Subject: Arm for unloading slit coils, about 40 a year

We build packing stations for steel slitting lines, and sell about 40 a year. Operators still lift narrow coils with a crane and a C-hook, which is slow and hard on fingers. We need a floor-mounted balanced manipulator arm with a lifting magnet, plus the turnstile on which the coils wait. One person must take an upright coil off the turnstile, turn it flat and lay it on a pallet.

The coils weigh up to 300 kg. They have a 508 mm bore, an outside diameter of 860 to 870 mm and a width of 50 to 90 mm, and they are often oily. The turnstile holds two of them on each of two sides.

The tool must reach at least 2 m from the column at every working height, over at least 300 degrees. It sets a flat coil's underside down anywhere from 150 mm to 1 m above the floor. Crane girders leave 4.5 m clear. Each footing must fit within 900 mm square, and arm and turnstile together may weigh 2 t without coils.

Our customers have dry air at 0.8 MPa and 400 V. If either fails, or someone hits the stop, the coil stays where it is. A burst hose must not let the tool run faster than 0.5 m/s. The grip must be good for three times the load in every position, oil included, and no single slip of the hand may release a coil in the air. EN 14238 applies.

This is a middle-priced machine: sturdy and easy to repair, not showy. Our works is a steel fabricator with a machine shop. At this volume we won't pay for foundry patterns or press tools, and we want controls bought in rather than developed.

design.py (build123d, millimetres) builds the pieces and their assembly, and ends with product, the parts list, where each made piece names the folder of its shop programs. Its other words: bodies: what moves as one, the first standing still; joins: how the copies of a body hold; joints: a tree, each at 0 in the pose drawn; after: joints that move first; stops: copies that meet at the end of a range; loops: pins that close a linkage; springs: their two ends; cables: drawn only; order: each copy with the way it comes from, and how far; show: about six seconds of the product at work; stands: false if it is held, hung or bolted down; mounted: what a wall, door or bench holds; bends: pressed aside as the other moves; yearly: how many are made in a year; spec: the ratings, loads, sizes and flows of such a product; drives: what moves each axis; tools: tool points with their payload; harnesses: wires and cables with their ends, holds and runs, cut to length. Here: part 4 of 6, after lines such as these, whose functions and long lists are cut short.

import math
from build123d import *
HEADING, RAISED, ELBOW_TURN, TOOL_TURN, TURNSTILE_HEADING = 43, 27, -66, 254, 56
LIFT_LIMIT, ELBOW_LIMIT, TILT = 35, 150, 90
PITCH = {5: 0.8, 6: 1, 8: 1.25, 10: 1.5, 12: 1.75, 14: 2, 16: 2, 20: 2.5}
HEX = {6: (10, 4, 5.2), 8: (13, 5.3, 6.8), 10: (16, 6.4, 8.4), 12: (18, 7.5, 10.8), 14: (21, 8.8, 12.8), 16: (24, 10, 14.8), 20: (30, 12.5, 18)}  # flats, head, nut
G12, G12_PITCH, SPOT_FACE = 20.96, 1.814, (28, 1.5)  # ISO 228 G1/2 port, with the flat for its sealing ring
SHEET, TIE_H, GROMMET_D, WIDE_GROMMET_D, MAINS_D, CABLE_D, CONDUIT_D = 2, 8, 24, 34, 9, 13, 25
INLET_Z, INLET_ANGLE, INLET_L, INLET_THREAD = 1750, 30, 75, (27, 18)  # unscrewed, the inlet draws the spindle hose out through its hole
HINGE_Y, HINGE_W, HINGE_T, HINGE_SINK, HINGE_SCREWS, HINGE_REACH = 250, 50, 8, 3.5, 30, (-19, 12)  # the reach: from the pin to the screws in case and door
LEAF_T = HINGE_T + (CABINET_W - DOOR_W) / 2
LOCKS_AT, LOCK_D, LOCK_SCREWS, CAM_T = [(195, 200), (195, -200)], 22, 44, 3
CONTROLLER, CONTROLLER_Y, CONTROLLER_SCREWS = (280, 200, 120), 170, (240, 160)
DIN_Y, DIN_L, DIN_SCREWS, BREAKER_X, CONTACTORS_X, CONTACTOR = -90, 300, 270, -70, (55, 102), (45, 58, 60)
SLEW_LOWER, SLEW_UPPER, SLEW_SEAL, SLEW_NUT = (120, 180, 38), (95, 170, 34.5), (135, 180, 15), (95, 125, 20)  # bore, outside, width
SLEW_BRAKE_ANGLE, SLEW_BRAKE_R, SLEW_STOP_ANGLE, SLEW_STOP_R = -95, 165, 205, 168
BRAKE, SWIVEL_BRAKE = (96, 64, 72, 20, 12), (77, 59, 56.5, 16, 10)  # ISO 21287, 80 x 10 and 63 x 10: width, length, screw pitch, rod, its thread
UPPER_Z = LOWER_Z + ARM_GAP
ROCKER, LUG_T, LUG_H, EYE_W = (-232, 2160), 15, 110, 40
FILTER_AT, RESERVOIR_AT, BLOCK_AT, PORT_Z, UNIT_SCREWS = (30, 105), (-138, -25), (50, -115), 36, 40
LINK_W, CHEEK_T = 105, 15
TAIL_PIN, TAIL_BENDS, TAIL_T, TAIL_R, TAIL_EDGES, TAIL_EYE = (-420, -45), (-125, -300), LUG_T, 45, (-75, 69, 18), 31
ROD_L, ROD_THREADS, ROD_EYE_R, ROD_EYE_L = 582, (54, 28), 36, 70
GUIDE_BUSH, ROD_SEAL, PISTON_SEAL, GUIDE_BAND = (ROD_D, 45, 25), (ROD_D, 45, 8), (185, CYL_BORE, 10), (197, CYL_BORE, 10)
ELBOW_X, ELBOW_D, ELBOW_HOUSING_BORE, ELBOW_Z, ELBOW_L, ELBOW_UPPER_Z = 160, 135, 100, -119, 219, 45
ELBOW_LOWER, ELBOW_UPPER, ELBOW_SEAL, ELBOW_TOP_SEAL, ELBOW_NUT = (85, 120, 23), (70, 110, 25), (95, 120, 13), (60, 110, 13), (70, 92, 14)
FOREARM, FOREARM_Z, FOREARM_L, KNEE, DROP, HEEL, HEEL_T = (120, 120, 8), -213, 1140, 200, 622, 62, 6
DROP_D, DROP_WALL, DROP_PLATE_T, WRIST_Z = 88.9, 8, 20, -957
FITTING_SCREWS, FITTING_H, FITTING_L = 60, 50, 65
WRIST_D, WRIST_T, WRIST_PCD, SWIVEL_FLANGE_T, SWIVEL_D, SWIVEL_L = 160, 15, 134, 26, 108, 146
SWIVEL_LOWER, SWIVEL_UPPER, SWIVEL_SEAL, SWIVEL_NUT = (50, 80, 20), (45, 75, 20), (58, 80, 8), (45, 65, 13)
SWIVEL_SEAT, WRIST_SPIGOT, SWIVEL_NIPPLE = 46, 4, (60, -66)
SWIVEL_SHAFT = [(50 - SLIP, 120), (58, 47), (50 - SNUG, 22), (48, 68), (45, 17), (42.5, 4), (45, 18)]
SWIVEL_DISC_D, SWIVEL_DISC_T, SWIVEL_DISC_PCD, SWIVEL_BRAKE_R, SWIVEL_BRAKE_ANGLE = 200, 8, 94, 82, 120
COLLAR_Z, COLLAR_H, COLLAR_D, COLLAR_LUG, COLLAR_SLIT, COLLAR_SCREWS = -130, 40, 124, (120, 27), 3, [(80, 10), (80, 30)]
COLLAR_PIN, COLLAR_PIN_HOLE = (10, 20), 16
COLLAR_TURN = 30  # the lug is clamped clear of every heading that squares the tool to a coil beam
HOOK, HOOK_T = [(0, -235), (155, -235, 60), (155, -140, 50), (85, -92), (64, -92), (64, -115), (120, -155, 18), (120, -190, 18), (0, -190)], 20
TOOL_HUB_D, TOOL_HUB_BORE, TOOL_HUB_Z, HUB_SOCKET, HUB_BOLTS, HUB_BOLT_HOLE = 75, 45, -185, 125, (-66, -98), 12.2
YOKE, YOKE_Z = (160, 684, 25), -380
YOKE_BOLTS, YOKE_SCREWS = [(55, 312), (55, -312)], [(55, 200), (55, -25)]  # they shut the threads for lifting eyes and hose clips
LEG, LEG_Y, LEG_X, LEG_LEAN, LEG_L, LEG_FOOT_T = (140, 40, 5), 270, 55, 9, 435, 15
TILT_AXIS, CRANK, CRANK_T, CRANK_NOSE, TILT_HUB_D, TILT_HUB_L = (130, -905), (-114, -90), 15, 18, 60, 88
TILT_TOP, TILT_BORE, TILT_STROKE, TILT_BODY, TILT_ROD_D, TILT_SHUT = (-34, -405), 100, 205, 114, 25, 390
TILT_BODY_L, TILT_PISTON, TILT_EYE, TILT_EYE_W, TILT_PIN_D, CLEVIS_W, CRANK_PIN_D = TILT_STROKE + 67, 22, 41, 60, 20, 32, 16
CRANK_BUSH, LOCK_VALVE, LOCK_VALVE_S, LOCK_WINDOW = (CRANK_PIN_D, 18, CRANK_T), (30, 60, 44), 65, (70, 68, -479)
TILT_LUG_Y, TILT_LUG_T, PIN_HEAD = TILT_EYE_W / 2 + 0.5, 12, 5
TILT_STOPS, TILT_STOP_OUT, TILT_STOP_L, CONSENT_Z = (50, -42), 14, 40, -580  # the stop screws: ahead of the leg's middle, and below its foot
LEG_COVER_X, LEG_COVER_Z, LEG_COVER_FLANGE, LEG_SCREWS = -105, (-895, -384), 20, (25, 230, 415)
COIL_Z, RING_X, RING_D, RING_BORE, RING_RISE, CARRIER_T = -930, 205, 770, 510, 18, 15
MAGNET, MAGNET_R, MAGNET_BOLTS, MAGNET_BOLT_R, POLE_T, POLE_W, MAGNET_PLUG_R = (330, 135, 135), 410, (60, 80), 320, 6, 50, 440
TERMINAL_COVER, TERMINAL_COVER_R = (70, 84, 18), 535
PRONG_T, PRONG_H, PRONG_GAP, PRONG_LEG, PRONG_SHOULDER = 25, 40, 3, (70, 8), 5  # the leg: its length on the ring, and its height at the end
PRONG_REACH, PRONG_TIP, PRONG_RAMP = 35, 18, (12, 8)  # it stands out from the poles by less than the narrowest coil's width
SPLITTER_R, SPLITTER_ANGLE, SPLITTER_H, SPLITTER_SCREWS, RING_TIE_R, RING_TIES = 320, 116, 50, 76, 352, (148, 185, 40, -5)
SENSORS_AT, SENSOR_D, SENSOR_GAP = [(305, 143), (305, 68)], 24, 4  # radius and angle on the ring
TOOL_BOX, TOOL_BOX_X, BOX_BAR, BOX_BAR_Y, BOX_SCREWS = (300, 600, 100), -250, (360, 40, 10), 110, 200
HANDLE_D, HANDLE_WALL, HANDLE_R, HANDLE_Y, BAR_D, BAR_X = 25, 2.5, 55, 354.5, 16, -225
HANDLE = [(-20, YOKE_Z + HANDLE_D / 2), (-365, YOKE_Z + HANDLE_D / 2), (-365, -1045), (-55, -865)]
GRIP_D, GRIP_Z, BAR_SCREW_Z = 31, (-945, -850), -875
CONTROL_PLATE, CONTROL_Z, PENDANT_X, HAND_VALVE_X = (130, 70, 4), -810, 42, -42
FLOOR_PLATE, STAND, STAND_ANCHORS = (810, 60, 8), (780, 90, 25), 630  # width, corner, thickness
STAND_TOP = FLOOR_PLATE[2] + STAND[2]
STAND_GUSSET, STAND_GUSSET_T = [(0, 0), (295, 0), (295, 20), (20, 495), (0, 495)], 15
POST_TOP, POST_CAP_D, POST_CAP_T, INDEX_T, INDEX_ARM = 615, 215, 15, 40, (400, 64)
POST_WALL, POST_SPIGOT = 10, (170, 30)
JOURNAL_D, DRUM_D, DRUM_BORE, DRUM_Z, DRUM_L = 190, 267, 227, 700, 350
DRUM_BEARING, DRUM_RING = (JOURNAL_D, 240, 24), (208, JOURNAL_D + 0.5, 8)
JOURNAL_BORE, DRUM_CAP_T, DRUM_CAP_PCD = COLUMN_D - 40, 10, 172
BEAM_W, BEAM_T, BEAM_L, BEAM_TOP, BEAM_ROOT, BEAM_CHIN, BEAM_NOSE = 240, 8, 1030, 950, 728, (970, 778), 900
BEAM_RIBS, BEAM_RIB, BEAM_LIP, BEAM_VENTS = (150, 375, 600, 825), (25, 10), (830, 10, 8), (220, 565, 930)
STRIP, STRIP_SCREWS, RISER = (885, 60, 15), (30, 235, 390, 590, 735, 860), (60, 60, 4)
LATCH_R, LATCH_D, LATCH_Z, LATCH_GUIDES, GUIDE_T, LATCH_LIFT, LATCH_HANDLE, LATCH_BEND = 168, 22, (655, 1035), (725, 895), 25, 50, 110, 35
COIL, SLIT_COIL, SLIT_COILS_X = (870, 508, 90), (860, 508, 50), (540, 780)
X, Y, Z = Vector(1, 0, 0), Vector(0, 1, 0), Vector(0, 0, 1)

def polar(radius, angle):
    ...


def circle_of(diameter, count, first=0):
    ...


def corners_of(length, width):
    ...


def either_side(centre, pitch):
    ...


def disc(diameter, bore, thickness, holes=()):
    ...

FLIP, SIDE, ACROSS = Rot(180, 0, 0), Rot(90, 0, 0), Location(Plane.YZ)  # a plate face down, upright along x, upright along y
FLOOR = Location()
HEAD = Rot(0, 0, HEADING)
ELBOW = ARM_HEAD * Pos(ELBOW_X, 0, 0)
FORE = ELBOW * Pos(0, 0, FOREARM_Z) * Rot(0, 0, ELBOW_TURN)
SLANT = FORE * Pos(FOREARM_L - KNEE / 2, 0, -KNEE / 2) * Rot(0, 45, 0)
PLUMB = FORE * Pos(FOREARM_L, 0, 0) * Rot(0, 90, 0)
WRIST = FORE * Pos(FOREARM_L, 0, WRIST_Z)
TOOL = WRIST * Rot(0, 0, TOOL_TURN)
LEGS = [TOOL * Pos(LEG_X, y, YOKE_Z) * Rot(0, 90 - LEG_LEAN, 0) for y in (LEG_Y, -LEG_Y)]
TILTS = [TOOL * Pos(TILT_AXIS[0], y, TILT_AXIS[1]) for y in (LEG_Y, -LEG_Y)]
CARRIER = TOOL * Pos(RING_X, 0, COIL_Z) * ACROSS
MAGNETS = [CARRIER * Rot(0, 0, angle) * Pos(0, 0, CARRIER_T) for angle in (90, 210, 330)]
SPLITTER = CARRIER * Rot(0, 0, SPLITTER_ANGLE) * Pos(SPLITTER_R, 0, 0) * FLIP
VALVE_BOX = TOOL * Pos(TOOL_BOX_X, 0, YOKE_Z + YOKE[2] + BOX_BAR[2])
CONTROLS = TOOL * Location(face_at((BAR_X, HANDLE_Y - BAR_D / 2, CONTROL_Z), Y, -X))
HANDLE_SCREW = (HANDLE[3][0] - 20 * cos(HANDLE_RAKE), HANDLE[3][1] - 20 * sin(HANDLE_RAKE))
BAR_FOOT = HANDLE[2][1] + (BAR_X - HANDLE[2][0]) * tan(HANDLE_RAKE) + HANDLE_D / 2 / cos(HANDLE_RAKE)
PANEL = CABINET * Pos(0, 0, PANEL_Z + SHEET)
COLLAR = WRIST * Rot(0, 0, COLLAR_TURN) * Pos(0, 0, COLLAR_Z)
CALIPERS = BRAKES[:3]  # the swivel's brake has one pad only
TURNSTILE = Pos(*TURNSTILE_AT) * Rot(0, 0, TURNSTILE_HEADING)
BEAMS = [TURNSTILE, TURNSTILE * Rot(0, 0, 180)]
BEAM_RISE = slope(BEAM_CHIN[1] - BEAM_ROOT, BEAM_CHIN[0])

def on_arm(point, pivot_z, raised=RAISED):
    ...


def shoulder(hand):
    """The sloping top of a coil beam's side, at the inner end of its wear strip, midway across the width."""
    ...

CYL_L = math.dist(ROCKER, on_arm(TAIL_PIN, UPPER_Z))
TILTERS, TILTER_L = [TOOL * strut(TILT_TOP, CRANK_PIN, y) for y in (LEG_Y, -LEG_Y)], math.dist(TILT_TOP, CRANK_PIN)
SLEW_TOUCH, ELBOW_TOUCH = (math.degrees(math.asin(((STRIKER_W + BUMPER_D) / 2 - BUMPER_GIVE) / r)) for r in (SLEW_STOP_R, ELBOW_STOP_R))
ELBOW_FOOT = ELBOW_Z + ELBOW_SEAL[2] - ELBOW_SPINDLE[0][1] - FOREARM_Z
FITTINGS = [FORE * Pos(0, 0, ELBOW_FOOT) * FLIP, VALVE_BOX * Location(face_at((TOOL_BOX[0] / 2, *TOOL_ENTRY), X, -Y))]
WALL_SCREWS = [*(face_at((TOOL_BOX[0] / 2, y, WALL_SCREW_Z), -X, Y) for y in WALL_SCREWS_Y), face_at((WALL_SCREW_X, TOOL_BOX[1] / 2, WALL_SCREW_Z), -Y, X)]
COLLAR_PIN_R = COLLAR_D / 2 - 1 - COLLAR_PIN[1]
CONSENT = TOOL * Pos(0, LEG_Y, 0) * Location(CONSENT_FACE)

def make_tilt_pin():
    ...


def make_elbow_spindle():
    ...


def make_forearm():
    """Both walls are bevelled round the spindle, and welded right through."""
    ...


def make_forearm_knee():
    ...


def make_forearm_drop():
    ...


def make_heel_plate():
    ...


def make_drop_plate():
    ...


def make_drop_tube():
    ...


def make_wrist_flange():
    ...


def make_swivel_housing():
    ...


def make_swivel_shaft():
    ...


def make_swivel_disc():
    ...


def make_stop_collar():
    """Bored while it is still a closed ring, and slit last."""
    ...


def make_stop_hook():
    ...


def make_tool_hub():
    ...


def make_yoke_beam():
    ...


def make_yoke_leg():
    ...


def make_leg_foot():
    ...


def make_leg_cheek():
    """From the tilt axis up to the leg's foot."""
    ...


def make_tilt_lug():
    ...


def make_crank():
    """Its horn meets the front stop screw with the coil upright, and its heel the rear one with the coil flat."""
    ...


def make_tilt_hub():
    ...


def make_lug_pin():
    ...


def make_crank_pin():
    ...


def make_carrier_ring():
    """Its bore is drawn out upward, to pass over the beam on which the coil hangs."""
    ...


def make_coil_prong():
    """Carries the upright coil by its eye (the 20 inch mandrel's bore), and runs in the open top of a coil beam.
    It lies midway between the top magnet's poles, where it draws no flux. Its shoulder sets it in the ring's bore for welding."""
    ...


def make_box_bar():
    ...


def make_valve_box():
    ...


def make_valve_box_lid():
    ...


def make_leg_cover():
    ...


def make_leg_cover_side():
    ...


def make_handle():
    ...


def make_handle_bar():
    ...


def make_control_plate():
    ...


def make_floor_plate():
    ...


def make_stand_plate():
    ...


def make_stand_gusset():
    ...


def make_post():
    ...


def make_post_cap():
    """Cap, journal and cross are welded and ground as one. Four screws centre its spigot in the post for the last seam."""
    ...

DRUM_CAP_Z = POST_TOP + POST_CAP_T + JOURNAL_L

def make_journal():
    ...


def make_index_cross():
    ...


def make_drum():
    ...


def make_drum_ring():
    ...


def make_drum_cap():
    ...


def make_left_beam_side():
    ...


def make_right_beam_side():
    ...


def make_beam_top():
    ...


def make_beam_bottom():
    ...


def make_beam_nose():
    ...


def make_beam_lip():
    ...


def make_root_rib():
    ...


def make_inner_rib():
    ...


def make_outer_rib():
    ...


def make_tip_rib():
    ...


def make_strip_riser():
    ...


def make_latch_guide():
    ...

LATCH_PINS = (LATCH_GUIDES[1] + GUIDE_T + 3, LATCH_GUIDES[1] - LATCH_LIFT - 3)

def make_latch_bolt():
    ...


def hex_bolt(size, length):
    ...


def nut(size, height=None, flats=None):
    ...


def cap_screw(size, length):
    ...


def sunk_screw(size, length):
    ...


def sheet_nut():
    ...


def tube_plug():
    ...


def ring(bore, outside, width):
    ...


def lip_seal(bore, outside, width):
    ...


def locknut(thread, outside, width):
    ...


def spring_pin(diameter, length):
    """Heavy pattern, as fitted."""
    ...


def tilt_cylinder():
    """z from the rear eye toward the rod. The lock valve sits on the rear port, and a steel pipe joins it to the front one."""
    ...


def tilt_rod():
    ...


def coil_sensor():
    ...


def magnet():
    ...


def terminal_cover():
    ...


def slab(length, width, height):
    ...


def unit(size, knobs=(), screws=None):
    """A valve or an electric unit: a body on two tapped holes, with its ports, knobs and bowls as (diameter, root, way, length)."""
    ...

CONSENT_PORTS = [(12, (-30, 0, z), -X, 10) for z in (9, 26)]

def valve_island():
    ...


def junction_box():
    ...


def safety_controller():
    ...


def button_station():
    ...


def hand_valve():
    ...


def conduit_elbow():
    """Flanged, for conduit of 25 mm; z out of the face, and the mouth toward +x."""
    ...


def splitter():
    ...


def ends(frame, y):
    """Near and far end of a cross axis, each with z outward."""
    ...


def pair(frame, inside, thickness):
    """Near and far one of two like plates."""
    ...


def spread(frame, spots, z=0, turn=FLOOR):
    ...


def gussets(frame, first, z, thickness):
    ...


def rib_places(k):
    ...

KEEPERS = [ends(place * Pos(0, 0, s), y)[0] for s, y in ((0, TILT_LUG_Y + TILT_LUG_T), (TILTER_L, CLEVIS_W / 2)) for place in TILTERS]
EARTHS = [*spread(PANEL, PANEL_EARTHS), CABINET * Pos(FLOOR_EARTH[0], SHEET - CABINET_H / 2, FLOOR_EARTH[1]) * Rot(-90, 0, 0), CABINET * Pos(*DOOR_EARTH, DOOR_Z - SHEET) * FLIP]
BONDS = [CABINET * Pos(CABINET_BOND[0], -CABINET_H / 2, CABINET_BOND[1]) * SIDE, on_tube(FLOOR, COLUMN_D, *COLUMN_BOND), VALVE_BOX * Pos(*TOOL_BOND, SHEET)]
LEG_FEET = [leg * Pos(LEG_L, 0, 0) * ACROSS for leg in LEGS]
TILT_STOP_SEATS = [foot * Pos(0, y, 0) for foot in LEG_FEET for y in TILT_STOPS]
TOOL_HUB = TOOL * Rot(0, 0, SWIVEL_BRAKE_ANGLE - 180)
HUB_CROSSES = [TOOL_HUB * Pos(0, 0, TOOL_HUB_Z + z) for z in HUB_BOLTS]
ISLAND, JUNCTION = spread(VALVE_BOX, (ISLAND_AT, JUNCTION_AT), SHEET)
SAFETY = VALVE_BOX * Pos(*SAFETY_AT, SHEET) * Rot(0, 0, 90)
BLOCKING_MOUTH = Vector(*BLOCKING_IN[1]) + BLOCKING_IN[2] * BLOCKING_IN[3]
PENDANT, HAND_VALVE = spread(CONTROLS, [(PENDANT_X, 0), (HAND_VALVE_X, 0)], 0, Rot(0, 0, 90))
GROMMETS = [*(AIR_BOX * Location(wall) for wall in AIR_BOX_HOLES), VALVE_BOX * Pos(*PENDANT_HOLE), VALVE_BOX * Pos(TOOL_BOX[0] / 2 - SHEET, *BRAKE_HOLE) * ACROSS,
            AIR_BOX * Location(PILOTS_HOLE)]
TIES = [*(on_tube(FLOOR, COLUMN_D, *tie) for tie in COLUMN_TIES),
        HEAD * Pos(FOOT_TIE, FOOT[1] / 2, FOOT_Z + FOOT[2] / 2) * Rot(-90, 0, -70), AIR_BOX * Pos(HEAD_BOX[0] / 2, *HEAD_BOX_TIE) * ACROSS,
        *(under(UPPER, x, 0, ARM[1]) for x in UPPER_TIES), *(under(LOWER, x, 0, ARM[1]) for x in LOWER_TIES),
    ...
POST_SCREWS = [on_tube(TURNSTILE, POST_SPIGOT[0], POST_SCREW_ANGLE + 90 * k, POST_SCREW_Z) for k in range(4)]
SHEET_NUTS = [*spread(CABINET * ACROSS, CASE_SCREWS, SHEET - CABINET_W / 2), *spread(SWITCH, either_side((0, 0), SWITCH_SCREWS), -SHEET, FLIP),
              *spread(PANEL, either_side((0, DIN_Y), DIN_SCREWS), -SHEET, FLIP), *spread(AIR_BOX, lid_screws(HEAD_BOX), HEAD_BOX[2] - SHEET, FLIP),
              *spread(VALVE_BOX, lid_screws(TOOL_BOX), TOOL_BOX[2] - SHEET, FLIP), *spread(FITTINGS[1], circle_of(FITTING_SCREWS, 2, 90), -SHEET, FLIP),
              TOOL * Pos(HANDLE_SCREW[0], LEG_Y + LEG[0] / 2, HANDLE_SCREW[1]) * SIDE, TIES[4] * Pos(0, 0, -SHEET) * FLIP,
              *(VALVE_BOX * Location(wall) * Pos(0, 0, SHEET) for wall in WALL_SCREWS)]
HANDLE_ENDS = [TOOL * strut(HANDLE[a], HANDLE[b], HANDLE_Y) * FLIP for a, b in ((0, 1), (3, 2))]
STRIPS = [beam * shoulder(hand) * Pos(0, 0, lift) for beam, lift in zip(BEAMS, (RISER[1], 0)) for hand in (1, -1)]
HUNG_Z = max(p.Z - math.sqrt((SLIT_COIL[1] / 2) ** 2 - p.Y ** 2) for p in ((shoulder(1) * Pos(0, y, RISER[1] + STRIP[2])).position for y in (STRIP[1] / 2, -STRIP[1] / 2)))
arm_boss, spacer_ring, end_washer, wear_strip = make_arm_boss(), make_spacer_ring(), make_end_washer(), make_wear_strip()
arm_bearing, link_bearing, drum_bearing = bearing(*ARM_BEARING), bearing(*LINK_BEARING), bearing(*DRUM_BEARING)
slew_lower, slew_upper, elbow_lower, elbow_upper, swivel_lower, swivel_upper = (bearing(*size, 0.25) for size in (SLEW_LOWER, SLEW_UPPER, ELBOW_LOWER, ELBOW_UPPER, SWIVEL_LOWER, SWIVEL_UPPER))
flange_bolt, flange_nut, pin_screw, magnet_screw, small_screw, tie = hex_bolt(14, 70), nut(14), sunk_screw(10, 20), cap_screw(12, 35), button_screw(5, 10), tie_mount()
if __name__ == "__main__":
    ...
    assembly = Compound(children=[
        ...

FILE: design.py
        ELBOW * Pos(0, 0, ELBOW_Z + ELBOW_L) * FLIP * lip_seal(*ELBOW_TOP_SEAL),  # Elbow top seal-1
        ELBOW * Pos(0, 0, ELBOW_Z) * lip_seal(*ELBOW_SEAL),  # Elbow seal-1
        ELBOW * Pos(0, 0, ELBOW_Z + ELBOW_SEAL[2]) * elbow_lower[0],  # Lower elbow cone-1
        ELBOW * Pos(0, 0, ELBOW_Z + ELBOW_SEAL[2]) * elbow_lower[1],  # Lower elbow cup-1
        ELBOW * Pos(0, 0, ELBOW_UPPER_Z + ELBOW_UPPER[2]) * FLIP * elbow_upper[0],  # Upper elbow cone-1
        ELBOW * Pos(0, 0, ELBOW_UPPER_Z + ELBOW_UPPER[2]) * FLIP * elbow_upper[1],  # Upper elbow cup-1
        ELBOW * Pos(0, 0, ELBOW_UPPER_Z + ELBOW_UPPER[2]) * locknut(*ELBOW_NUT),  # Elbow locknut-1
        FORE * Pos(0, 0, ELBOW_FOOT) * make_elbow_spindle(),  # Elbow spindle-1
        FORE * make_forearm(),  # Forearm-1
        SLANT * make_forearm_knee(),  # Forearm knee-1
        PLUMB * make_forearm_drop(),  # Forearm drop-1
        FORE * Pos(-HEEL - HEEL_T, 0, 0) * ACROSS * make_heel_plate(),  # Heel plate-1
        FORE * Pos(FOREARM_L, 0, -DROP - DROP_PLATE_T) * make_drop_plate(),  # Drop plate-1
        WRIST * Pos(0, 0, WRIST_T) * make_drop_tube(),  # Drop tube-1
        WRIST * Pos(0, 0, -WRIST_SPIGOT) * make_wrist_flange(),  # Wrist flange-1
        *[place * conduit_elbow() for place in FITTINGS],  # Conduit elbow
        *[place * small_screw for fitting in FITTINGS for place in spread(fitting, circle_of(FITTING_SCREWS, 2, 90), 4)],  # Conduit elbow screw

        WRIST * Pos(0, 0, -SWIVEL_L) * make_swivel_housing(),  # Swivel housing-1
        *[place * cap_screw(10, 55) for place in spread(WRIST, circle_of(WRIST_PCD, 6, 30), WRIST_T)],  # Wrist screw
        *[place * nut(10) for place in spread(WRIST, circle_of(WRIST_PCD, 6, 30), -SWIVEL_FLANGE_T, FLIP)],  # Wrist nut
        WRIST * Pos(0, 0, -SWIVEL_L) * lip_seal(*SWIVEL_SEAL),  # Swivel seal-1
        WRIST * Pos(0, 0, SWIVEL_SEAL[2] - SWIVEL_L) * swivel_lower[0],  # Lower swivel cone-1
        WRIST * Pos(0, 0, SWIVEL_SEAL[2] - SWIVEL_L) * swivel_lower[1],  # Lower swivel cup-1
        WRIST * Pos(0, 0, SWIVEL_UPPER[2] - SWIVEL_SEAT) * FLIP * swivel_upper[0],  # Upper swivel cone-1
        WRIST * Pos(0, 0, SWIVEL_UPPER[2] - SWIVEL_SEAT) * FLIP * swivel_upper[1],  # Upper swivel cup-1
        WRIST * Pos(0, 0, SWIVEL_UPPER[2] - SWIVEL_SEAT) * locknut(*SWIVEL_NUT),  # Swivel locknut-1
        TOOL_HUB * Pos(0, 0, TOOL_HUB_Z - SWIVEL_SHAFT[0][1]) * make_swivel_shaft(),  # Swivel shaft-1
        WRIST * Pos(0, 0, -SWIVEL_L - SWIVEL_DISC_T) * make_swivel_disc(),  # Swivel disc-1
        *[place * cap_screw(6, 16) for place in spread(WRIST, circle_of(SWIVEL_DISC_PCD, 4), -SWIVEL_L - SWIVEL_DISC_T, FLIP)],  # Swivel disc screw
        COLLAR * make_stop_collar(),  # Stop collar-1
        *[place * cap_screw(8, 25) for place in spread(COLLAR * SIDE, COLLAR_SCREWS, COLLAR_LUG[1] / 2)],  # Collar screw
        ends(COLLAR * Pos(0, 0, COLLAR_H / 2), COLLAR_PIN_R)[1] * spring_pin(*COLLAR_PIN),  # Collar pin-1

        TOOL_HUB * Pos(0, 0, YOKE_Z) * make_tool_hub(),  # Tool hub-1
        *[ends(cross, TOOL_HUB_D / 2)[1] * hex_bolt(12, 95) for cross in HUB_CROSSES],  # Hub bolt
        *[ends(cross, TOOL_HUB_D / 2)[0] * nut(12, 14.4) for cross in HUB_CROSSES],  # Hub nut
        TOOL * Pos(TOOL_HUB_D / 2, HOOK_T / 2, 0) * SIDE * make_stop_hook(),  # Stop hook-1
        TOOL * Pos(0, 0, YOKE_Z) * make_yoke_beam(),  # Yoke beam-1
        *[place * hex_bolt(16, 20) for place in spread(TOOL, YOKE_BOLTS, YOKE_Z + YOKE[2])],  # Yoke bolt
        *[place * hex_bolt(8, 12) for place in spread(TOOL, YOKE_SCREWS, YOKE_Z + YOKE[2])],  # Yoke screw
        *[leg * make_yoke_leg() for leg in LEGS],  # Yoke leg
        *[place * make_leg_foot() for place in LEG_FEET],  # Leg foot
        *[place * Pos(0, 0, LEG_FOOT_T + TILT_STOP_OUT - HEX[12][1]) * hex_bolt(12, TILT_STOP_L) for place in TILT_STOP_SEATS],  # Tilt stop
        *[place * FLIP * nut(12) for place in TILT_STOP_SEATS],  # Tilt stop nut
        *[place * make_leg_cheek() for axis in TILTS for place in pair(axis, TILT_HUB_L / 2 + 1, CHEEK_T)],  # Leg cheek
        *[place * make_tilt_lug() for y in (LEG_Y, -LEG_Y) for place in pair(TOOL * Pos(TILT_TOP[0], y, TILT_TOP[1]), TILT_LUG_Y, TILT_LUG_T)],  # Tilt lug
        *[ends(axis, -TILT_HUB_L / 2 - 1 - CHEEK_T)[0] * make_tilt_pin() for axis in TILTS],  # Tilt pin
        *[ends(axis, -TILT_HUB_L / 2)[0] * make_tilt_hub() for axis in TILTS],  # Tilt hub
        *[ends(axis, -CRANK_T / 2)[0] * make_crank() for axis in TILTS],  # Crank
        *[ends(place * Pos(0, 0, TILTER_L), -CRANK_T / 2)[0] * ring(*CRANK_BUSH) for place in TILTERS],  # Crank bush
        *[place * tilt_cylinder() for place in TILTERS],  # Tilt cylinder
        *[place * tilt_rod() for place in TILTERS],  # Tilt rod
        *[ends(place, -TILT_LUG_Y - TILT_LUG_T - PIN_HEAD)[0] * make_lug_pin() for place in TILTERS],  # Lug pin
        *[ends(place * Pos(0, 0, TILTER_L), -CLEVIS_W / 2 - PIN_HEAD)[0] * make_crank_pin() for place in TILTERS],  # Crank pin
        *[place * ring(8.4, 24, 2) for place in KEEPERS],  # Keeper washer
        *[place * Pos(0, 0, 2) * cap_screw(8, 12) for place in KEEPERS],  # Keeper screw
        CARRIER * make_carrier_ring(),  # Carrier ring-1
        TOOL * Pos(RING_X, PRONG_T / 2, COIL_Z) * SIDE * make_coil_prong(),  # Coil prong-1
        *[place * magnet() for place in MAGNETS],  # Magnet
        *[place * Pos(MAGNET_R, side * (MAGNET[1] - POLE_W) / 2, MAGNET[2] - POLE_T) * slab(MAGNET[0] - 8, POLE_W, POLE_T) for place in MAGNETS for side in (1, -1)],  # Pole shoe
        *[place * Pos(MAGNET_R, 0, MAGNET[2] - POLE_T) * slab(MAGNET[0] - 8, MAGNET[1] - 2 * POLE_W, POLE_T - 1) for place in MAGNETS],  # Magnet potting
        *[place * Pos(TERMINAL_COVER_R, 0, 0) * FLIP * terminal_cover() for place in MAGNETS],  # Terminal cover
        *[place * magnet_screw for frame in MAGNETS for place in spread(frame * Pos(MAGNET_BOLT_R, 0, 0), corners_of(*MAGNET_BOLTS), -CARRIER_T, FLIP)],  # Magnet screw
        *[CARRIER * Pos(*polar(*spot), CARRIER_T) * coil_sensor() for spot in SENSORS_AT],  # Coil sensor
        SPLITTER * splitter(),  # Splitter-1
        *[place * small_screw for place in spread(SPLITTER, either_side((0, 0), SPLITTER_SCREWS), 4)],  # Splitter screw
        *[TOOL * Pos(0, y, 0) * make_leg_cover() for y in (LEG_Y, -LEG_Y)],  # Leg cover
        *[TOOL * Pos(0, y, 0) * make_leg_cover_side() for y in (LEG_Y, -LEG_Y)],  # Leg cover side
        *[ends(leg * Pos(x, 0, 0), LEG[0] / 2 + SHEET)[side] * small_screw for side in (0, 1) for leg in LEGS for x in LEG_SCREWS],  # Leg cover screw
        *[VALVE_BOX * Pos(0, y, -BOX_BAR[2]) * make_box_bar() for y in (BOX_BAR_Y, -BOX_BAR_Y)],  # Box bar
        VALVE_BOX * make_valve_box(),  # Valve box-1
        *[place * cap_screw(8, 12) for place in spread(VALVE_BOX, corners_of(BOX_SCREWS, 2 * BOX_BAR_Y), SHEET)],  # Box screw
        ISLAND * valve_island(),  # Valve island-1
        JUNCTION * junction_box(),  # Junction box-1
        SAFETY * safety_controller(),  # Safety controller-1
        *[VALVE_BOX * Location(wall) * FLIP * small_screw for wall in WALL_SCREWS],  # Wall screw
        VALVE_BOX * Pos(0, 0, TOOL_BOX[2]) * make_valve_box_lid(),  # Valve box lid-1
        TOOL * Pos(0, HANDLE_Y, 0) * make_handle(),  # Handle-1
        ends(TOOL * Pos(HANDLE_SCREW[0], HANDLE_Y, HANDLE_SCREW[1]), HANDLE_D / 2)[1] * cap_screw(5, 30),  # Handle screw-1
        TOOL * Pos(BAR_X, HANDLE_Y, BAR_FOOT) * make_handle_bar(),  # Handle bar-1
        ends(TOOL * Pos(BAR_X, HANDLE_Y, BAR_SCREW_Z), BAR_D / 2)[1] * small_screw,  # Bar screw-1
        TOOL * Pos(HANDLE[1][0], HANDLE_Y, GRIP_Z[0]) * ring(HANDLE_D, GRIP_D, GRIP_Z[1] - GRIP_Z[0]),  # Handle grip-1

        CONTROLS * Pos(0, 0, -CONTROL_PLATE[2]) * make_control_plate(),  # Control plate-1
        PENDANT * button_station(),  # Button station-1
        HAND_VALVE * hand_valve(),  # Hand valve-1
        *[place * small_screw for frame in (PENDANT, HAND_VALVE) for place in spread(frame, either_side((0, 0), UNIT_SCREWS), -CONTROL_PLATE[2], FLIP)],  # Control screw
        CONSENT * unit((60, 45, 35), [(30, (0, 0, 35), Z, 12), *CONSENT_PORTS]),  # Consent button-1
        *[place * small_screw for place in spread(CONSENT, either_side((0, 0), UNIT_SCREWS), -SHEET, FLIP)],  # Control screw
        *[place * tie for place in TIES],  # Tie mount
        *[place * sheet_nut() for place in SHEET_NUTS],  # Sheet nut
        *[place * tube_plug() for place in HANDLE_ENDS],  # Tube plug

        TURNSTILE * make_floor_plate(),  # Floor plate-1
        TURNSTILE * Pos(0, 0, FLOOR_PLATE[2]) * make_stand_plate(),  # Stand plate-1
        TURNSTILE * Pos(0, 0, STAND_TOP) * make_post(),  # Post-1
        *[place * make_stand_gusset() for place in gussets(TURNSTILE, 0, STAND_TOP, STAND_GUSSET_T)],  # Stand gusset
        TURNSTILE * Pos(0, 0, POST_TOP - POST_SPIGOT[1]) * make_post_cap(),  # Post cap-1
        *[place * Pos(0, 0, 16) * hex_bolt(10, 16) for place in POST_SCREWS],  # Post screw
        TURNSTILE * Pos(0, 0, POST_TOP + POST_CAP_T) * make_journal(),  # Journal-1
        TURNSTILE * Pos(0, 0, DRUM_Z - DRUM_RING[2] - INDEX_T) * make_index_cross(),  # Index cross-1
        TURNSTILE * Pos(0, 0, DRUM_Z) * make_drum(),  # Drum-1
        *[TURNSTILE * Pos(0, 0, DRUM_Z + z) * drum_bearing[0] for z in (0, DRUM_L - DRUM_BEARING[2])],  # Drum bearing inner
        *[TURNSTILE * Pos(0, 0, DRUM_Z + z) * drum_bearing[1] for z in (0, DRUM_L - DRUM_BEARING[2])],  # Drum bearing outer
        *[TURNSTILE * Pos(0, 0, DRUM_Z + z) * make_drum_ring() for z in (-DRUM_RING[2], DRUM_L)],  # Drum ring
        TURNSTILE * Pos(0, 0, DRUM_CAP_Z) * make_drum_cap(),  # Drum cap-1
        *[place * sunk_screw(8, 25) for place in spread(TURNSTILE, circle_of(DRUM_CAP_PCD, 4), DRUM_CAP_Z + DRUM_CAP_T)],  # Drum cap screw
        *[beam * make_left_beam_side() for beam in BEAMS],  # Left beam side
        *[beam * make_right_beam_side() for beam in BEAMS],  # Right beam side
        *[beam * Pos(0, 0, BEAM_TOP - 30) * make_beam_top() for beam in BEAMS],  # Beam top
        *[beam * Pos(0, 0, BEAM_ROOT) * Rot(0, -BEAM_RISE, 0) * make_beam_bottom() for beam in BEAMS],  # Beam bottom
        *[beam * make_beam_nose() for beam in BEAMS],  # Beam nose
        *[beam * Pos(BEAM_CHIN[0], hand * (BEAM_W + BEAM_LIP[1]) / 2, BEAM_CHIN[1]) * Rot(0, -BEAM_RISE, 0) * make_beam_lip() for hand in (1, -1) for beam in BEAMS],  # Beam lip
        *[place * make_root_rib() for place in rib_places(0)],  # Root rib
        *[place * make_inner_rib() for place in rib_places(1)],  # Inner rib
        *[place * make_outer_rib() for place in rib_places(2)],  # Outer rib
        *[place * make_tip_rib() for place in rib_places(3)],  # Tip rib
        *[BEAMS[0] * shoulder(hand) * make_strip_riser() for hand in (1, -1)],  # Strip riser
        *[place * wear_strip for place in STRIPS],  # Wear strip
        *[strip * Pos(x, 0, STRIP[2]) * sunk_screw(8, 90) for strip in STRIPS[:2] for x in STRIP_SCREWS],  # Riser screw
        *[strip * Pos(x, 0, STRIP[2]) * sunk_screw(8, 25) for strip in STRIPS[2:] for x in STRIP_SCREWS],  # Strip screw
        *[TURNSTILE * Pos(0, 0, z) * Rot(0, 0, -90) * make_latch_guide() for z in LATCH_GUIDES],  # Latch guide
        TURNSTILE * Pos(0, -LATCH_R, 0) * make_latch_bolt(),  # Latch bolt-1
        *[TURNSTILE * Pos(-20, -LATCH_R, z) * ACROSS * disc(6, 0, 40) for z in LATCH_PINS],  # Latch pin

        CARRIER * Pos(0, 0, CARRIER_T + MAGNET[2]) * disc(*COIL),  # Coil-1
        *[TURNSTILE * Pos(x, 0, HUNG_Z) * ACROSS * disc(*SLIT_COIL) for x in SLIT_COILS_X],  # Slit coil
    ])


# ======== The product
def point(frame, x=0, y=0, z=0):
    return [round(v, 3) for v in (frame * Pos(x, y, z)).position]


def toward(frame, way):
    return [round(v, 6) for v in (frame * Pos(way)).position - frame.position]


def named(text):
    """Copies from a short list: "Column, Gusset 1-4, Strap 1 3"; a name without numbers is its first copy."""
    copies = []
    for item in text.split(", "):
        name = item.rstrip("0123456789- ")
        for numbers in item[len(name):].split() or ["1"]:
            first, _, last = numbers.partition("-")
            copies += [f"{name}-{k}" for k in range(int(first), int(last or first) + 1)]
    return copies


def made(material, finish, names, **more):
    return {name: {"folder": name.lower().replace(" ", "_"), "material": material, "finish": finish, **more} for name in names.split(", ")}


def bought(what, names, **more):
    return {name: {"bought": what, **more} for name in names.split(", ")}


def thread(size, start, end, male=False, pitch=None):
    return {"male": male, "d": size, "pitch": pitch or PITCH[size], "from": list(start), "to": list(end)}


def tapped(size, spots, depth):
    return [thread(size, (*spot, 0), (*spot, depth)) for spot in spots]


def shank(size, length, pitch=None):
    return [thread(size, (0, 0, 0), (0, 0, -length), True, pitch)]


def join(kind, firsts, seconds):
    """Joins one to many, or two like lists pair by pair."""
    firsts, seconds = named(firsts), named(seconds)
    return [[firsts[k * len(firsts) // len(seconds)], second, kind] for k, second in enumerate(seconds)]


def put(copies, frame=FLOOR, way=Z, travel=120, **more):
    return {"put": [copies] if copies[0] == "@" else named(copies), "from": toward(frame, way), "travel": travel, **more}


def lead(copies, frame, *moves):
    return {"put": [copies] if copies[0] == "@" else named(copies), "path": [toward(frame, move) for move in moves]}


def both(name, first, frame, travel=60):
    return [put(f"{name} {first}", frame, -Y, travel), put(f"{name} {first + 1}", frame, Y, travel)]


def capped(first, frame):
    return both("End washer", first, frame, 30) + both("Pin screw", first, frame, 30)


def opened(copies):
    return {"put": named(copies), "in_place": "opened"}


def grommets_in(*numbers):
    return [put(f"Grommet {k}", GROMMETS[k - 1], -Z) for k in numbers]


def group(name, first, *steps):
    return {"group": name, "steps": [{"put": [first] if first[0] == "@" else named(first)}, *steps]}


def bearings_in(kind, k, frame):
    near, far = (f"{kind} bearing inner {n}, {kind} bearing outer {n}" for n in (2 * k - 1, 2 * k))
    return [put(near, frame, -Y), put(f"{kind} spacer {k}", frame, Y, 260), put(far, frame, Y)]


def pinned(kind, k, first):
    """One main pivot: both sleeves, the pin, and the shims and washers numbered from first."""
    return [*both(f"{kind} sleeve", 2 * k - 1, HEAD), put(f"{kind} pin {k}", HEAD, -Y, 350), *both("Pivot shim", first, HEAD, 30), *capped(first, HEAD)]


def caliper_on(k):
    brake, two = CALIPERS[k - 1], f"{2 * k - 1} {2 * k}"
    return [put(f"Caliper spring {two}", brake, X), put(f"Caliper post {two}", brake), lead(f"@jaw {k}", brake, Z * -8, X * 100), put(f"Caliper plate {k}", brake),
            put(f"Caliper screw {two}", brake), put(f"@thruster {k}", brake), put(f"Brake screw {4 * k - 3}-{4 * k}", brake)]


def hub_packed(axis, travel):
    """On the bench, where a press reaches both cups and the seal."""
    return [put(f"Upper {axis} cup", travel=travel), *(put(name, way=-Z) for name in (f"Lower {axis} cup", f"Lower {axis} cone", f"{axis.title()} seal"))]


def lip_nuts(first, box):
    return [lead(f"Sheet nut {first + a} {first + b}", box, Z * -10, X * inward, Z * 60) for a, b, inward in ((0, 3, -50), (1, 2, 50))]


def hinge(name, on, moves, frame, way, **more):
    return {"name": name, "type": "hinge", "on": on, "moves": moves, "at": point(frame), "axis": toward(frame, way), **more}


def slide(*joint, **more):
    return hinge(*joint, **more) | {"type": "slide"}


def loop(first, second, frame):
    return {"between": [first, second], "at": point(frame), "axis": toward(frame, Y)}


def stop(joint, at, copies):
    return {"joint": joint, "at": at, "between": named(copies)}


def end(copy, frame, at, out, by="fitting", **more):
    return {"on": named(copy)[0], "by": by, "at": point(frame, *at), "out": toward(frame, out), **more}


def port(copy, frame, socket, by="fitting", **more):
    _, root, way, length = socket
    return end(copy, frame, Vector(*root) + way * length, way, by, **more)


def terminals(copy, frame, at, out, row, pitch=15):
    return end(copy, frame, at, out, "ferrule", row=toward(frame, row), pitch=pitch)


def contactor_side(k, way):
    return terminals(f"Contactor {k}", PANEL, Vector(CONTACTORS_X[k - 1], DIN_Y, 28) + way * CONTACTOR[1] / 2, way, X, 8.5)


def earth(k, out):
    return end(f"Earth stud {k}", EARTHS[k - 1], (0, 0, HEX[6][2]), out, "ring M6", row=toward(EARTHS[k - 1], Z))


def bond(copy, k, out):
    return end(copy, BONDS[k], (0, 0, HEX[6][2]), out, "ring M6", row=toward(BONDS[k], Z))


def hold(frame, at, along, **how):
    return {**how, "at": point(frame, *at), "along": toward(frame, along)}


def tied(diameter, *numbers):
    return {f"tie {k}": hold(TIES[k - 1], (0, 0, TIE_H + diameter / 2), X, tie=f"Tie mount-{k}") for k in numbers}


def via(frame, *spots):
    return [point(frame, *spot) for spot in spots]


def line(name, after, kind, diameter, start, way, finish, holds=None, **more):
    """A harness of one cable or hose."""
    return {"name": name, "after": after, "ends": {"from": start, "to": finish}, "holds": holds or {}, "runs": [["from", *way, "to"]],
            "cables": [{"kind": kind, "d": diameter, "from": "from", "to": "to", **more}]}


def hose(name, after, diameter, *course):
    return line(name, after, f"black PU hose {diameter} mm", diameter, *course)


def hoses(start, finish, *diameters):
    return [{"kind": f"black PU hose {diameter} mm", "d": diameter, "from": start, "to": finish} for diameter in diameters]


def cores(*nets):
    return [[net, str(k), str(k), colour, amps] for k, (net, colour, amps) in enumerate(nets, 1)]


def in_conduit(*course):
    return {"via": list(course), "cover": "conduit 18"}


def signals(*nets):
    colours = {"+24V": "red", "0V": "blue", "GRIP": "white", "RELEASE": "violet", "MAGNETISED": "pink", "PERMIT 1": "grey", "PERMIT 2": "orange", "OPEN": "yellow", "COIL": "green", "GONE": "brown",
               "TEST 1": "red", "TEST 2": "pink", "STOP 1": "grey", "STOP 2": "orange", "RESET": "yellow", "GRIP CALL": "white", "RELEASE CALL": "violet", "LAMP": "green",
               "RUN 1": "grey", "RUN 2": "orange", "LOAD ON": "white", "LOAD OFF": "black", "AIR": "yellow", "RESTING": "green", "CONSENT": "violet"}
    return [(net, colours[net], 0.3) for net in nets]


WINDING = [("MAGNET A", "black 1.5 mm2", 2), ("MAGNET B", "brown 1.5 mm2", 2), ("PE", "green-yellow 1.5 mm2", 0)]
MAGNET_SIGNALS = ("0V", "+24V", "GRIP", "RELEASE", "MAGNETISED", "PERMIT 1", "OPEN", "PERMIT 2")
BRAKED = [("slew", "head", "Slew brake bracket", "Slew disc"), ("elbow", "forearm", "Elbow brake bracket", "Elbow disc"), ("lift", "head", "Lift brake bracket", "Brake sector")]
S235, S355, DC01, ALLOY, FREE, ALUMINIUM = "mild steel S235", "structural steel S355", "steel DC01", "alloy steel 42CrMo4", "free-cutting steel 11SMnPb30", "aluminium 6061-T6"
YELLOW, PALE_GREEN, GREEN, RED, GREY, ZINC = "#efe23f paint", "#a8bf9c paint", "#6d8a5a paint", "#c9301c paint", "#dde2da paint", "zinc steel"
STEEL, RUBBER, PLASTIC = {"material": "steel", "finish": "steel"}, {"material": "rubber NBR", "finish": "black rubber"}, {"material": "PA6", "finish": "black plastic"}
VALVE, DIE_CAST = {"material": "aluminium", "finish": "aluminium"}, {"material": "zinc", "finish": "black paint"}
# A coil covers half of each pole. The magnets carry it flat; upright it hangs on the prong, and they keep it there.
LIFTING_MAGNET = "electro-permanent lifting magnet 330 x 135 x 135, 400 V, breakaway 29 kN on its whole face"
TILT_CYLINDER = "compact air cylinder ISO 21287, 100 x 205, with eye, clevis, and piloted check valves and throttles on its ports"
HINGE, LOCK = "cabinet hinge 50 x 50, cranked 6, 180 degrees", "quarter-turn cam lock, 8 mm square key, with spring washer and O-ring"
UNIT_THREADS = tapped(5, either_side((0, 0), UNIT_SCREWS), 10)
SLEW_RANGE = [round(SLEW_STOP_ANGLE - HEADING - SLEW_BRAKE_ANGLE + turn, 2) for turn in (SLEW_TOUCH - 360, -SLEW_TOUCH)]
LIFT_RANGE = [-LIFT_LIMIT - RAISED, LIFT_LIMIT - RAISED]
STROKE_RANGE = [round(math.dist(ROCKER, on_arm(TAIL_PIN, UPPER_Z, angle)) - CYL_L, 2) for angle in (LIFT_LIMIT, -LIFT_LIMIT)]
ELBOW_RANGE = [-ELBOW_LIMIT - ELBOW_TURN, ELBOW_LIMIT - ELBOW_TURN]
HOOK_TOUCH = math.degrees(math.asin((COLLAR_LUG[1] + HOOK_T) / 2 / (TOOL_HUB_D / 2 + HOOK[4][0])))
SWIVEL_RANGE = [round(COLLAR_TURN + angle - TOOL_TURN, 2) for angle in (HOOK_TOUCH, 360 - HOOK_TOUCH)]
LOAD_CENTRE = point(CARRIER, 0, 0, CARRIER_T + MAGNET[2] + COIL[2] / 2)
PRONG_SEAT = point(CARRIER, 0, COIL[1] / 2, CARRIER_T + MAGNET[2] + PRONG_REACH - PRONG_RAMP[0])
RIBS = ("Root rib", "Inner rib", "Outer rib", "Tip rib")

product = {
    "name": "Air-balanced manipulator, 300 kg, with magnetic coil tool and coil turnstile",
    "yearly": 40,
    "pieces": {
        **made(S235, PALE_GREEN, "Base plate, Gusset, Cabinet rail"), **made(S355, PALE_GREEN, "Column, Column flange, Strap"),
        **made(DC01, GREY, "Cabinet shell, Cabinet roof, Cabinet floor, Cabinet door"), **made("galvanised steel DX51D", ZINC, "Mounting panel"),
        **made("foam", "black rubber", "Door gasket"), **made("ABS", "#efe23f plastic", "Fork cover"),
        **made(S355, YELLOW, "Hub flange, Head tube, Fork plate, Fork upright, Fork web, Foot plate, Rocker lug, Stop lug, Box saddle, Slew brake bracket, Lift brake bracket, Sector lug, "
               "Upper arm, Lower arm, Arm boss, Link boss, Near tail plate, Far tail plate, Tail web, Tail spacer, Tie link, Stop pad, Stop stud, Stop eye, Rocker eye, Cylinder base, Cylinder top, "
               "Head cheek, Cheek rib, Head deck, Head web, Elbow housing, Forearm, Forearm knee, Forearm drop, Heel plate, Elbow brake bracket, "
               "Drop plate, Drop tube, Wrist flange"),
        **made(DC01, YELLOW, "Union cap, Air box, Air box lid, Head cover"), **made(ALUMINIUM, YELLOW, "End cap, Barrel, Rod cap"), **made(ALUMINIUM, "aluminium", "Piston"),
        **made(S355, ZINC, "Slew disc, Elbow disc, Brake sector, Swivel disc, Caliper plate, Caliper jaw, Swivel housing"), **made(S355, "steel", "Spacer ring"),
        **made(ALUMINIUM, "aluminium", "Arm spacer, Link spacer"), **made("steel C45", "steel", "Fork sleeve, Head sleeve"), **made("steel C45", ZINC, "Caliper post, Shoe guide"),
        **made("spring steel", "steel", "Caliper spring"),
        **made(ALLOY, YELLOW, "Slew spindle, Elbow spindle"), **made(ALLOY, ZINC, "Bumper post"),  # from quenched and tempered bar
        **made(FREE, ZINC, "End washer, Brake shoe, Swivel shoe"), **made(S355, ZINC, "Rod eye", threads=[thread(20, (0, -ROD_EYE_L, 0), (0, ROD_THREADS[1] + 5 - ROD_EYE_L, 0))]),
        **made("steel C45", "chrome", "Piston rod", threads=[thread(20, (0, 0, z), (0, 0, z + length), True) for z, length in ((0, 30), (ROD_THREADS[0] + ROD_L + 5, ROD_THREADS[1] - 5))]),
        **made("phosphor bronze", "bronze", "Rod bush"),
        **made(ALLOY, "steel", "Fork pin, Head pin, Cylinder pin, Tilt pin, Lug pin, Crank pin, Swivel shaft, Stop swivel"),  # from quenched and tempered bar
        **made(S355, RED, "Stop collar, Stop hook, Tool hub, Tool brake bracket, Yoke beam, Yoke leg, Leg foot, Leg cheek, Tilt lug, Tilt hub, Crank, Carrier ring, Coil prong, Box bar, Handle"),
        **made(S235, RED, "Handle bar, Control plate"), **made(DC01, RED, "Leg cover, Leg cover side, Valve box, Valve box lid"),
        **made(S235, GREEN, "Floor plate, Stand plate, Post, Stand gusset, Post cap, Drum cap, Index cross, Left beam side, Right beam side, Beam top, Beam bottom, Beam nose, Beam lip, "
               "Root rib, Inner rib, Outer rib, Tip rib, Strip riser, Latch guide"),
        **made(S355, GREEN, "Journal, Drum"), **made("brass C360", "brass", "Wear strip"), **made(S235, ZINC, "Latch bolt, Drum ring"),

        **bought("ROD M20x70", "Anchor"), **bought("ROD M20x590", "Stop rod"), **bought("ROD M12x680", "Tie rod", finish=YELLOW), **bought("ISO7089 M20", "Anchor washer"),
        **bought("ISO4032 M20", "Anchor nut, Stop nut"), **bought("ISO4032 M14", "Flange nut"), **bought("ISO4032 M12", "Tie rod nut", finish=YELLOW),
        **bought("ISO4032 M16", "Bumper nut"), **bought("ISO4032 M12", "Tilt stop nut"), **bought("ISO4032 M10", "Wrist nut"), **bought("ISO4032 M8", "Rail nut"), **bought("ISO4032 M6", "Earth nut"),
        **bought("ISO7040 M20", "Piston nut"), **bought("ISO7040 M12", "Hub nut"), **bought("ISO7040 M6", "Strap nut"), **bought("ORING 195x3", "Cap seal"), **bought("ORING 20x2.5", "Neck seal"),
        **bought("slotted spring pin ISO 8752, 6 x 40", "Latch pin", **STEEL, grams=6), **bought("rubber buffer ring 60 x 120 x 25", "Piston buffer", **RUBBER, grams=255),
        **bought("ISO4017 M14x70", "Flange bolt"), **bought("ISO4017 M12x95", "Hub bolt"), **bought("ISO4017 M12x40", "Tilt stop"), **bought("ISO4017 M6x25", "Strap bolt"),
        **bought("ISO4017 M8x70", "Rail bolt"), **bought("STUD M6x16", "Earth stud"), **bought("ROD M6x25", "Bond stud"), **bought("ISO4762 M12x35", "Magnet screw"), **bought("ISO4762 M10x55", "Wrist screw"),
        **bought("ISO4762 M8x70", "Brake screw"), **bought("ISO4762 M8x35", "Tool brake screw"), **bought("ISO4762 M8x20", "Sector screw"), **bought("ISO4762 M8x16", "Saddle screw"),
        **bought("ISO4762 M8x12", "Box screw, Keeper screw"), **bought("ISO4762 M6x20", "Union screw"), **bought("ISO4762 M6x16", "Swivel disc screw"),
        **bought("ISO4762 M6x12", "Union cap screw"), **bought("ISO4762 M5x30", "Handle screw"), **bought("ISO10642 M10x20", "Pin screw", finish=ZINC),
        **bought("ISO10642 M8x25", "Drum cap screw, Strip screw, Elbow disc screw"), **bought("ISO10642 M10x80", "Caliper screw"), **bought("ISO10642 M8x90", "Riser screw"),
        **bought("ISO4762 M8x25", "Bracket screw, Slew disc screw, Collar screw"), **bought("ISO7380 M5x6", "DIN rail screw"),
        **bought("ISO4017 M16x20", "Yoke bolt"), **bought("ISO4017 M8x12", "Yoke screw"), **bought("ISO4017 M10x16", "Post screw"), **bought("ISO7380 M5x10", "Hinge screw, Wall screw, Bar screw", finish=ZINC),
        **bought("slotted spring pin ISO 8752, 8 x 24", "Slew disc pin", **STEEL, grams=6), **bought("slotted spring pin ISO 8752, 10 x 20", "Collar pin", **STEEL, grams=8),
        **bought("ISO7380 M5x10", "Controller screw, Switch screw, Door screw, Fork cover screw, Unit screw, Lid screw, Head cover screw, Conduit elbow screw, Splitter screw, Leg cover screw, Control screw",
                 finish=ZINC),
        **bought("shim rings DIN 988, 42 x 52, a pack of 0 to 2 to suit", "Pivot shim", **STEEL, grams=6),
        **bought("grease nipple DIN 71412 A, M6", "Grease nipple", material="steel", finish=ZINC, grams=3, threads=shank(6, 5.5)),
        **bought(HINGE, "Case leaf", **DIE_CAST, grams=85),
        **bought(HINGE, "Door leaf", **DIE_CAST, grams=95, threads=[thread(5, (LEAF_T, *spot), (LEAF_T - 10, *spot)) for spot in either_side((0, HINGE_REACH[1]), HINGE_SCREWS)]),
        **bought(LOCK, "Lock case", **DIE_CAST, grams=170, threads=[thread(5, (*spot, -SHEET), (*spot, -SHEET - 10)) for spot in circle_of(LOCK_SCREWS, 2, 90)]), **bought(LOCK, "Lock cam", **STEEL, grams=42),
        **bought("hexagon spacer M5 x 35, male-female", "Cover spacer", **STEEL, grams=13, threads=[*shank(5, 6), thread(5, (0, 0, 35), (0, 0, 25))]),
        **bought("large washer ISO 7093 M8", "Keeper washer", material="steel", finish=ZINC, grams=6),
        **bought("PTFE-lined wrapped bush 35 x 39 x 40", "Pivot bush", material="bronze", finish="bronze", grams=70),
        **bought("PTFE-lined wrapped bush 35 x 39 x 30", "Stop bush", material="bronze", finish="bronze", grams=52),
        **bought("PTFE-lined wrapped bush 16 x 18 x 15", "Crank bush", material="bronze", finish="bronze", grams=6),
        **bought("sealed ball bearing 61838-2RS, 190 x 240 x 24", "Drum bearing inner, Drum bearing outer", **STEEL, grams=1200),
        **bought("sealed spherical roller bearing BS2-2207-2RS, 35 x 72 x 28", "Arm bearing inner, Arm bearing outer", **STEEL, grams=260),
        **bought("sealed ball bearing 6007-2RS, 35 x 62 x 14", "Link bearing inner, Link bearing outer", **STEEL, grams=80),
        **bought("taper roller bearing 32024, 120 x 180 x 38", "Lower slew cone, Lower slew cup", **STEEL, grams=1630),
        **bought("taper roller bearing 30219, 95 x 170 x 34.5", "Upper slew cone, Upper slew cup", **STEEL, grams=1500),
        **bought("taper roller bearing 32917, 85 x 120 x 23", "Lower elbow cone, Lower elbow cup", **STEEL, grams=390),
        **bought("taper roller bearing 32014, 70 x 110 x 25", "Upper elbow cone, Upper elbow cup", **STEEL, grams=420),
        **bought("taper roller bearing 32010, 50 x 80 x 20", "Lower swivel cone, Lower swivel cup", **STEEL, grams=185),
        **bought("taper roller bearing 32009, 45 x 75 x 20", "Upper swivel cone, Upper swivel cup", **STEEL, grams=170),
        **{f"{axis} locknut": {"bought": f"slotted locknut with locking screw KMFE {size[0] // 5}, M{size[0]} x {pitch}", **STEEL, "grams": grams, "threads": [thread(size[0], (0, 0, 0), (0, 0, size[2]), pitch=pitch)]}
           for axis, size, pitch, grams in (("Slew", SLEW_NUT, 2, 720), ("Elbow", ELBOW_NUT, 2, 270), ("Swivel", SWIVEL_NUT, 1.5, 150))},
        **{f"{name} seal": {"bought": "lip seal NBR {} x {} x {}".format(*size), **RUBBER, "grams": grams}
           for name, size, grams in (("Slew", SLEW_SEAL, 130), ("Elbow", ELBOW_SEAL, 65), ("Elbow top", ELBOW_TOP_SEAL, 85), ("Swivel", SWIVEL_SEAL, 20), ("Rod", ROD_SEAL, 3), ("Piston", PISTON_SEAL, 30))},
        **bought("snap-in rod wiper NBR 35 x 43 x 4/7", "Rod wiper", **RUBBER, grams=3), **bought("slit rubber grip sleeve 25 x 31 x 95", "Handle grip", **RUBBER, grams=30),
        **bought("split piston guide band PTFE 200 x 10 x 1.5", "Guide band", material="PTFE", finish="brown plastic", grams=20, flexible=True),
        **bought("cable gland M20 x 1.5 for 9 mm", "Mains gland", **PLASTIC, grams=14, threads=shank(20, 9, 1.5)),
        **bought("cable gland M20 x 1.5 for 13 mm", "Cable gland", **PLASTIC, grams=12, threads=shank(20, 9, 1.5)),
        **bought("gland nut M20 x 1.5", "Gland nut", **PLASTIC, grams=2, threads=[thread(20, (0, 0, 0), (0, 0, 5), pitch=1.5)]),
        **bought("rubber grommet for a 24 mm hole", "Grommet", **RUBBER, grams=3), **bought("rubber grommet for a 34 mm hole", "Conduit grommet", **RUBBER, grams=4),
        **bought("screw-in cable tie mount M5", "Tie mount", material="PA6", finish="white plastic", grams=2, threads=shank(5, 5)),
        **bought("flanged conduit elbow, 25 mm", "Conduit elbow", **PLASTIC, grams=50), **bought("DIN rail TH35 x 7.5, 300 long", "DIN rail", material="steel", finish=ZINC, grams=105),
        **bought("circuit breaker with 30 mA residual-current trip, 2 poles, C10, 400 V", "Breaker", material="PA6", finish="white plastic", grams=240),
        **bought("main switch, 2 poles, 25 A, 400 V, lockable", "Main switch", material="PA6", finish="red plastic", grams=190),
        **bought("controller for electro-permanent magnets, 400 V, 16 A pulse, with 24 V 2 A supply, grip and release inputs, a current-checked magnetised output, and its power stage's feed on terminals",
                 "Magnet controller", **VALVE, grams=5500, threads=tapped(5, corners_of(*CONTROLLER_SCREWS), 10)),
        **bought("mini contactor 400 V 20 A with mirror contact, coil 24 V 3 W", "Contactor", material="PA6", finish="grey plastic", grams=225),
        **bought("safety controller IP67, 24 V, PL d, with test pulses, contactor feedback and monitored reset, three keyed M12 sockets", "Safety controller", material="PA6", finish="yellow plastic", grams=450,
                 threads=UNIT_THREADS),
        **bought("junction box, M23 in, M12 power and M12 out, 400 V 16 A", "Junction box", material="aluminium", finish="grey paint", grams=550, threads=UNIT_THREADS),
        **bought("power splitter, M12 power, 1 in, 3 out, 400 V 16 A, with two M8 sensor sockets", "Splitter", **PLASTIC, grams=280),
        **bought("inductive sensor, 24 V, two-wire, set to make or break, range 8, in a tube holder M16 x 1.5", "Coil sensor", material="brass", finish="black paint", grams=220, threads=shank(16, CARRIER_T, 1.5)),
        **bought("button station 24 V: grip, shrouded release, reset, green coil-held lamp, latching mushroom stop with two contacts", "Button station", **PLASTIC, grams=400, threads=UNIT_THREADS),
        **bought(LIFTING_MAGNET, "Magnet", material="steel", finish="#d9b23a paint", grams=36700,
                 threads=tapped(12, [(MAGNET_BOLT_R + x, y) for x, y in corners_of(*MAGNET_BOLTS)], 25)),
        **bought(LIFTING_MAGNET, "Pole shoe", **STEEL, grams=760), **bought(LIFTING_MAGNET, "Magnet potting", material="epoxy", finish="black plastic", grams=82),
        **bought(LIFTING_MAGNET, "Terminal cover", material="aluminium", finish="grey paint", grams=110),
        **bought("lockable 3/2 shut-off sleeve valve G1/2 on a bulkhead swivel coupling M27 x 2, 10 bar", "Air inlet", material="brass", finish="nickel", grams=340, threads=shank(*INLET_THREAD, 2)),
        **bought("rotary union, one passage, G1/2, 10 bar", "Union stem", **STEEL, grams=520), **bought("rotary union, one passage, G1/2, 10 bar", "Union body", **VALVE, grams=310),
        **bought("filter regulator G1/2 with gauge, automatic drain and check valve, 40 um, 10 bar", "Filter regulator", **VALVE, grams=750, threads=UNIT_THREADS),
        **bought("air reservoir 0.75 l with drain and a soft-seated check valve in its inlet, 16 bar", "Reservoir", **STEEL, grams=900, threads=UNIT_THREADS),
        **bought("valve block: precision regulator, shuttle, piloted G1/2 relay, gauge, supply threshold valve, normally open poppet brake valve on an inlet of its own, multi-coupling, 10 bar",
                 "Balance valve block", **VALVE, grams=2500, threads=UNIT_THREADS),
        **bought("valve island, 24 V, 10 bar: two run solenoid valves in series, bistable load solenoid valve, throttled pilot chamber with limiter, three pressure switches, 5/3 tilt valve, multi-couplings",
                 "Valve island", **VALVE, grams=5200, threads=UNIT_THREADS),
        **bought("hand valves on a multi-coupling: spring-centred tilt lever, sprung set-down lever with air detent, relieving load regulator with key-locked presets, brake selector, 10 bar", "Hand valve",
                 material="aluminium", finish="black paint", grams=620, threads=UNIT_THREADS),
        **bought("push-button valve 3/2, normally closed, 10 bar", "Consent button", material="aluminium", finish="black paint", grams=180, threads=UNIT_THREADS),
        **bought("pilot-opened blocking valve G1/2 with threshold sensor on its cylinder side, 10 bar", "Blocking valve", material="brass", finish="nickel", grams=640,
                 threads=[*shank(G12, 12, G12_PITCH), thread(G12, BLOCKING_MOUTH, BLOCKING_MOUTH + X * 15, pitch=G12_PITCH)]),
        **bought("two-way excess-flow valve G1/2, adjustable, 10 bar", "Overspeed valve", material="brass", finish="nickel", grams=390, threads=shank(G12, 12, G12_PITCH)),
        **bought("angled silencer M12", "Silencer", material="PE", finish="white plastic", grams=25, threads=shank(12, 9)),
        **bought("push-in drain cock for 6 mm hose", "Drain cock", **PLASTIC, grams=10),
        **bought("compact air cylinder ISO 21287, 80 x 10, spring return", "Brake cylinder", **VALVE, grams=1045),
        **bought("compact air cylinder ISO 21287, 80 x 10, spring return", "Brake rod", **STEEL, grams=145, threads=tapped(BRAKE[4], [(0, 0)], 17)),
        **bought("compact air cylinder ISO 21287, 63 x 10, spring return", "Swivel brake cylinder", **VALVE, grams=655, threads=tapped(8, corners_of(SWIVEL_BRAKE[2], SWIVEL_BRAKE[2]), 18)),
        **bought("compact air cylinder ISO 21287, 63 x 10, spring return", "Swivel brake rod", **STEEL, grams=85, threads=tapped(SWIVEL_BRAKE[4], [(0, 0)], 17)),
        **bought(TILT_CYLINDER, "Tilt cylinder", **VALVE, grams=5000), **bought(TILT_CYLINDER, "Tilt rod", **STEEL, grams=1800),
        **bought("polyurethane buffer ring 20 x 52 x 28, 90 Shore A", "Bumper", material="polyurethane rubber", finish="black rubber", grams=62), **bought("CLINCH M5", "Sheet nut"),
        **bought("ribbed plug for tube 25 x 2.5", "Tube plug", **PLASTIC, grams=4), **bought("ring bolt M8, eye 48", "Cable eye", material="steel", finish=ZINC, grams=80, threads=shank(8, 12)),
        **bought("friction lining 30 x 5", "Brake pad", material="bakelite", finish="dark grey plastic", grams=7),
        **bought("steel strip coil 870 x 508 x 90", "Coil", **STEEL, grams=277000, prop=True), **bought("steel strip coil 860 x 508 x 50", "Slit coil", **STEEL, grams=148000, prop=True),
    },
    "bodies": {
        "frame": named("Base plate, Column"),
        "head": named("Head tube, Fork plate, Fork upright 1 2, Fork web, Fork cover 1 2, Cover spacer 1-8, Fork cover screw 1-8, Foot plate, Rocker lug 1 2, Stop lug 1 2, Box saddle 1 2, Air box, "
                      "Saddle screw 1-4, Filter regulator, Reservoir, Balance valve block, Unit screw 1-6, Grommet 1-3 6, Drain cock, Conduit grommet 1 2, Air box lid, Lid screw 1-4, Slew seal, Lower slew cup, "
                      "Upper slew cup, Union body, Union cap, Union cap screw 1-4, Slew brake bracket, Lift brake bracket, Bracket screw 1 2, Sheet nut 9-12 20, "
                      "Caliper spring 1 2 5 6, Grease nipple 1 2, Fork sleeve 1-4, Pivot shim 1-4, "
                      "Arm bearing inner 1 2 5 6, Arm spacer 1 3, Fork pin 1 2, Cylinder pin, End washer 1-4 13 14, Pin screw 1-4 13 14, Tie mount 4 5 27"),
        "upper arm": named("Upper arm, Arm boss 1 2, Link boss, Near tail plate, Far tail plate, Tail web, Tail spacer, Arm bearing outer 1-4, Link bearing outer 1 2, Cylinder pin 2, End washer 15 16, "
                           "Pin screw 15 16, Tie mount 6-8"),
        "lower arm": named("Lower arm, Arm boss 3 4, Link boss 2, Arm bearing outer 5-8, Link bearing outer 3 4, Sector lug, Brake sector, Sector screw 1-3, Stop pad, Stop stud, End washer 19, Pin screw 19, Tie mount 9-11"),
        "tie links": named("Tie link 1 2, Head pin 3 4, Link bearing inner 1-4, Link spacer 1 2, Spacer ring 1-4, End washer 9-12, Pin screw 9-12"),
        "cylinder": named("Rocker eye, Pivot bush, Cylinder base, End cap, Piston buffer, Barrel, Rod cap, Cylinder top, Cap seal 1 2, Rod seal, Rod wiper, Rod bush, Tie rod 1-4, Tie rod nut 1-8, "
                          "Blocking valve, Overspeed valve, Silencer"),
        "piston": named("Piston, Guide band, Piston seal, Neck seal, Piston rod, Piston nut, Rod eye, Pivot bush 2"),
        "stop swivel": named("Stop swivel, End washer 17 18, Pin screw 17 18"),
        "stop rod": named("Stop rod, Stop eye, Stop bush, Stop nut 1-4"),
        "arm head": named("Head cheek 1 2, Cheek rib 1 2, Head deck 1 2, Head web, Head cover, Head cover screw 1-4, Elbow housing, Elbow disc, Elbow seal, Lower elbow cup, Upper elbow cup, "
                          "Elbow disc screw 1-8, Elbow top seal, Grease nipple 3, Bumper 2 3, Bumper post 2 3, Bumper nut 2 3, "
                          "Head pin 1 2, Arm bearing inner 3 4 7 8, Arm spacer 2 4, Head sleeve 1-4, Pivot shim 5-8, End washer 5-8, Pin screw 5-8"),
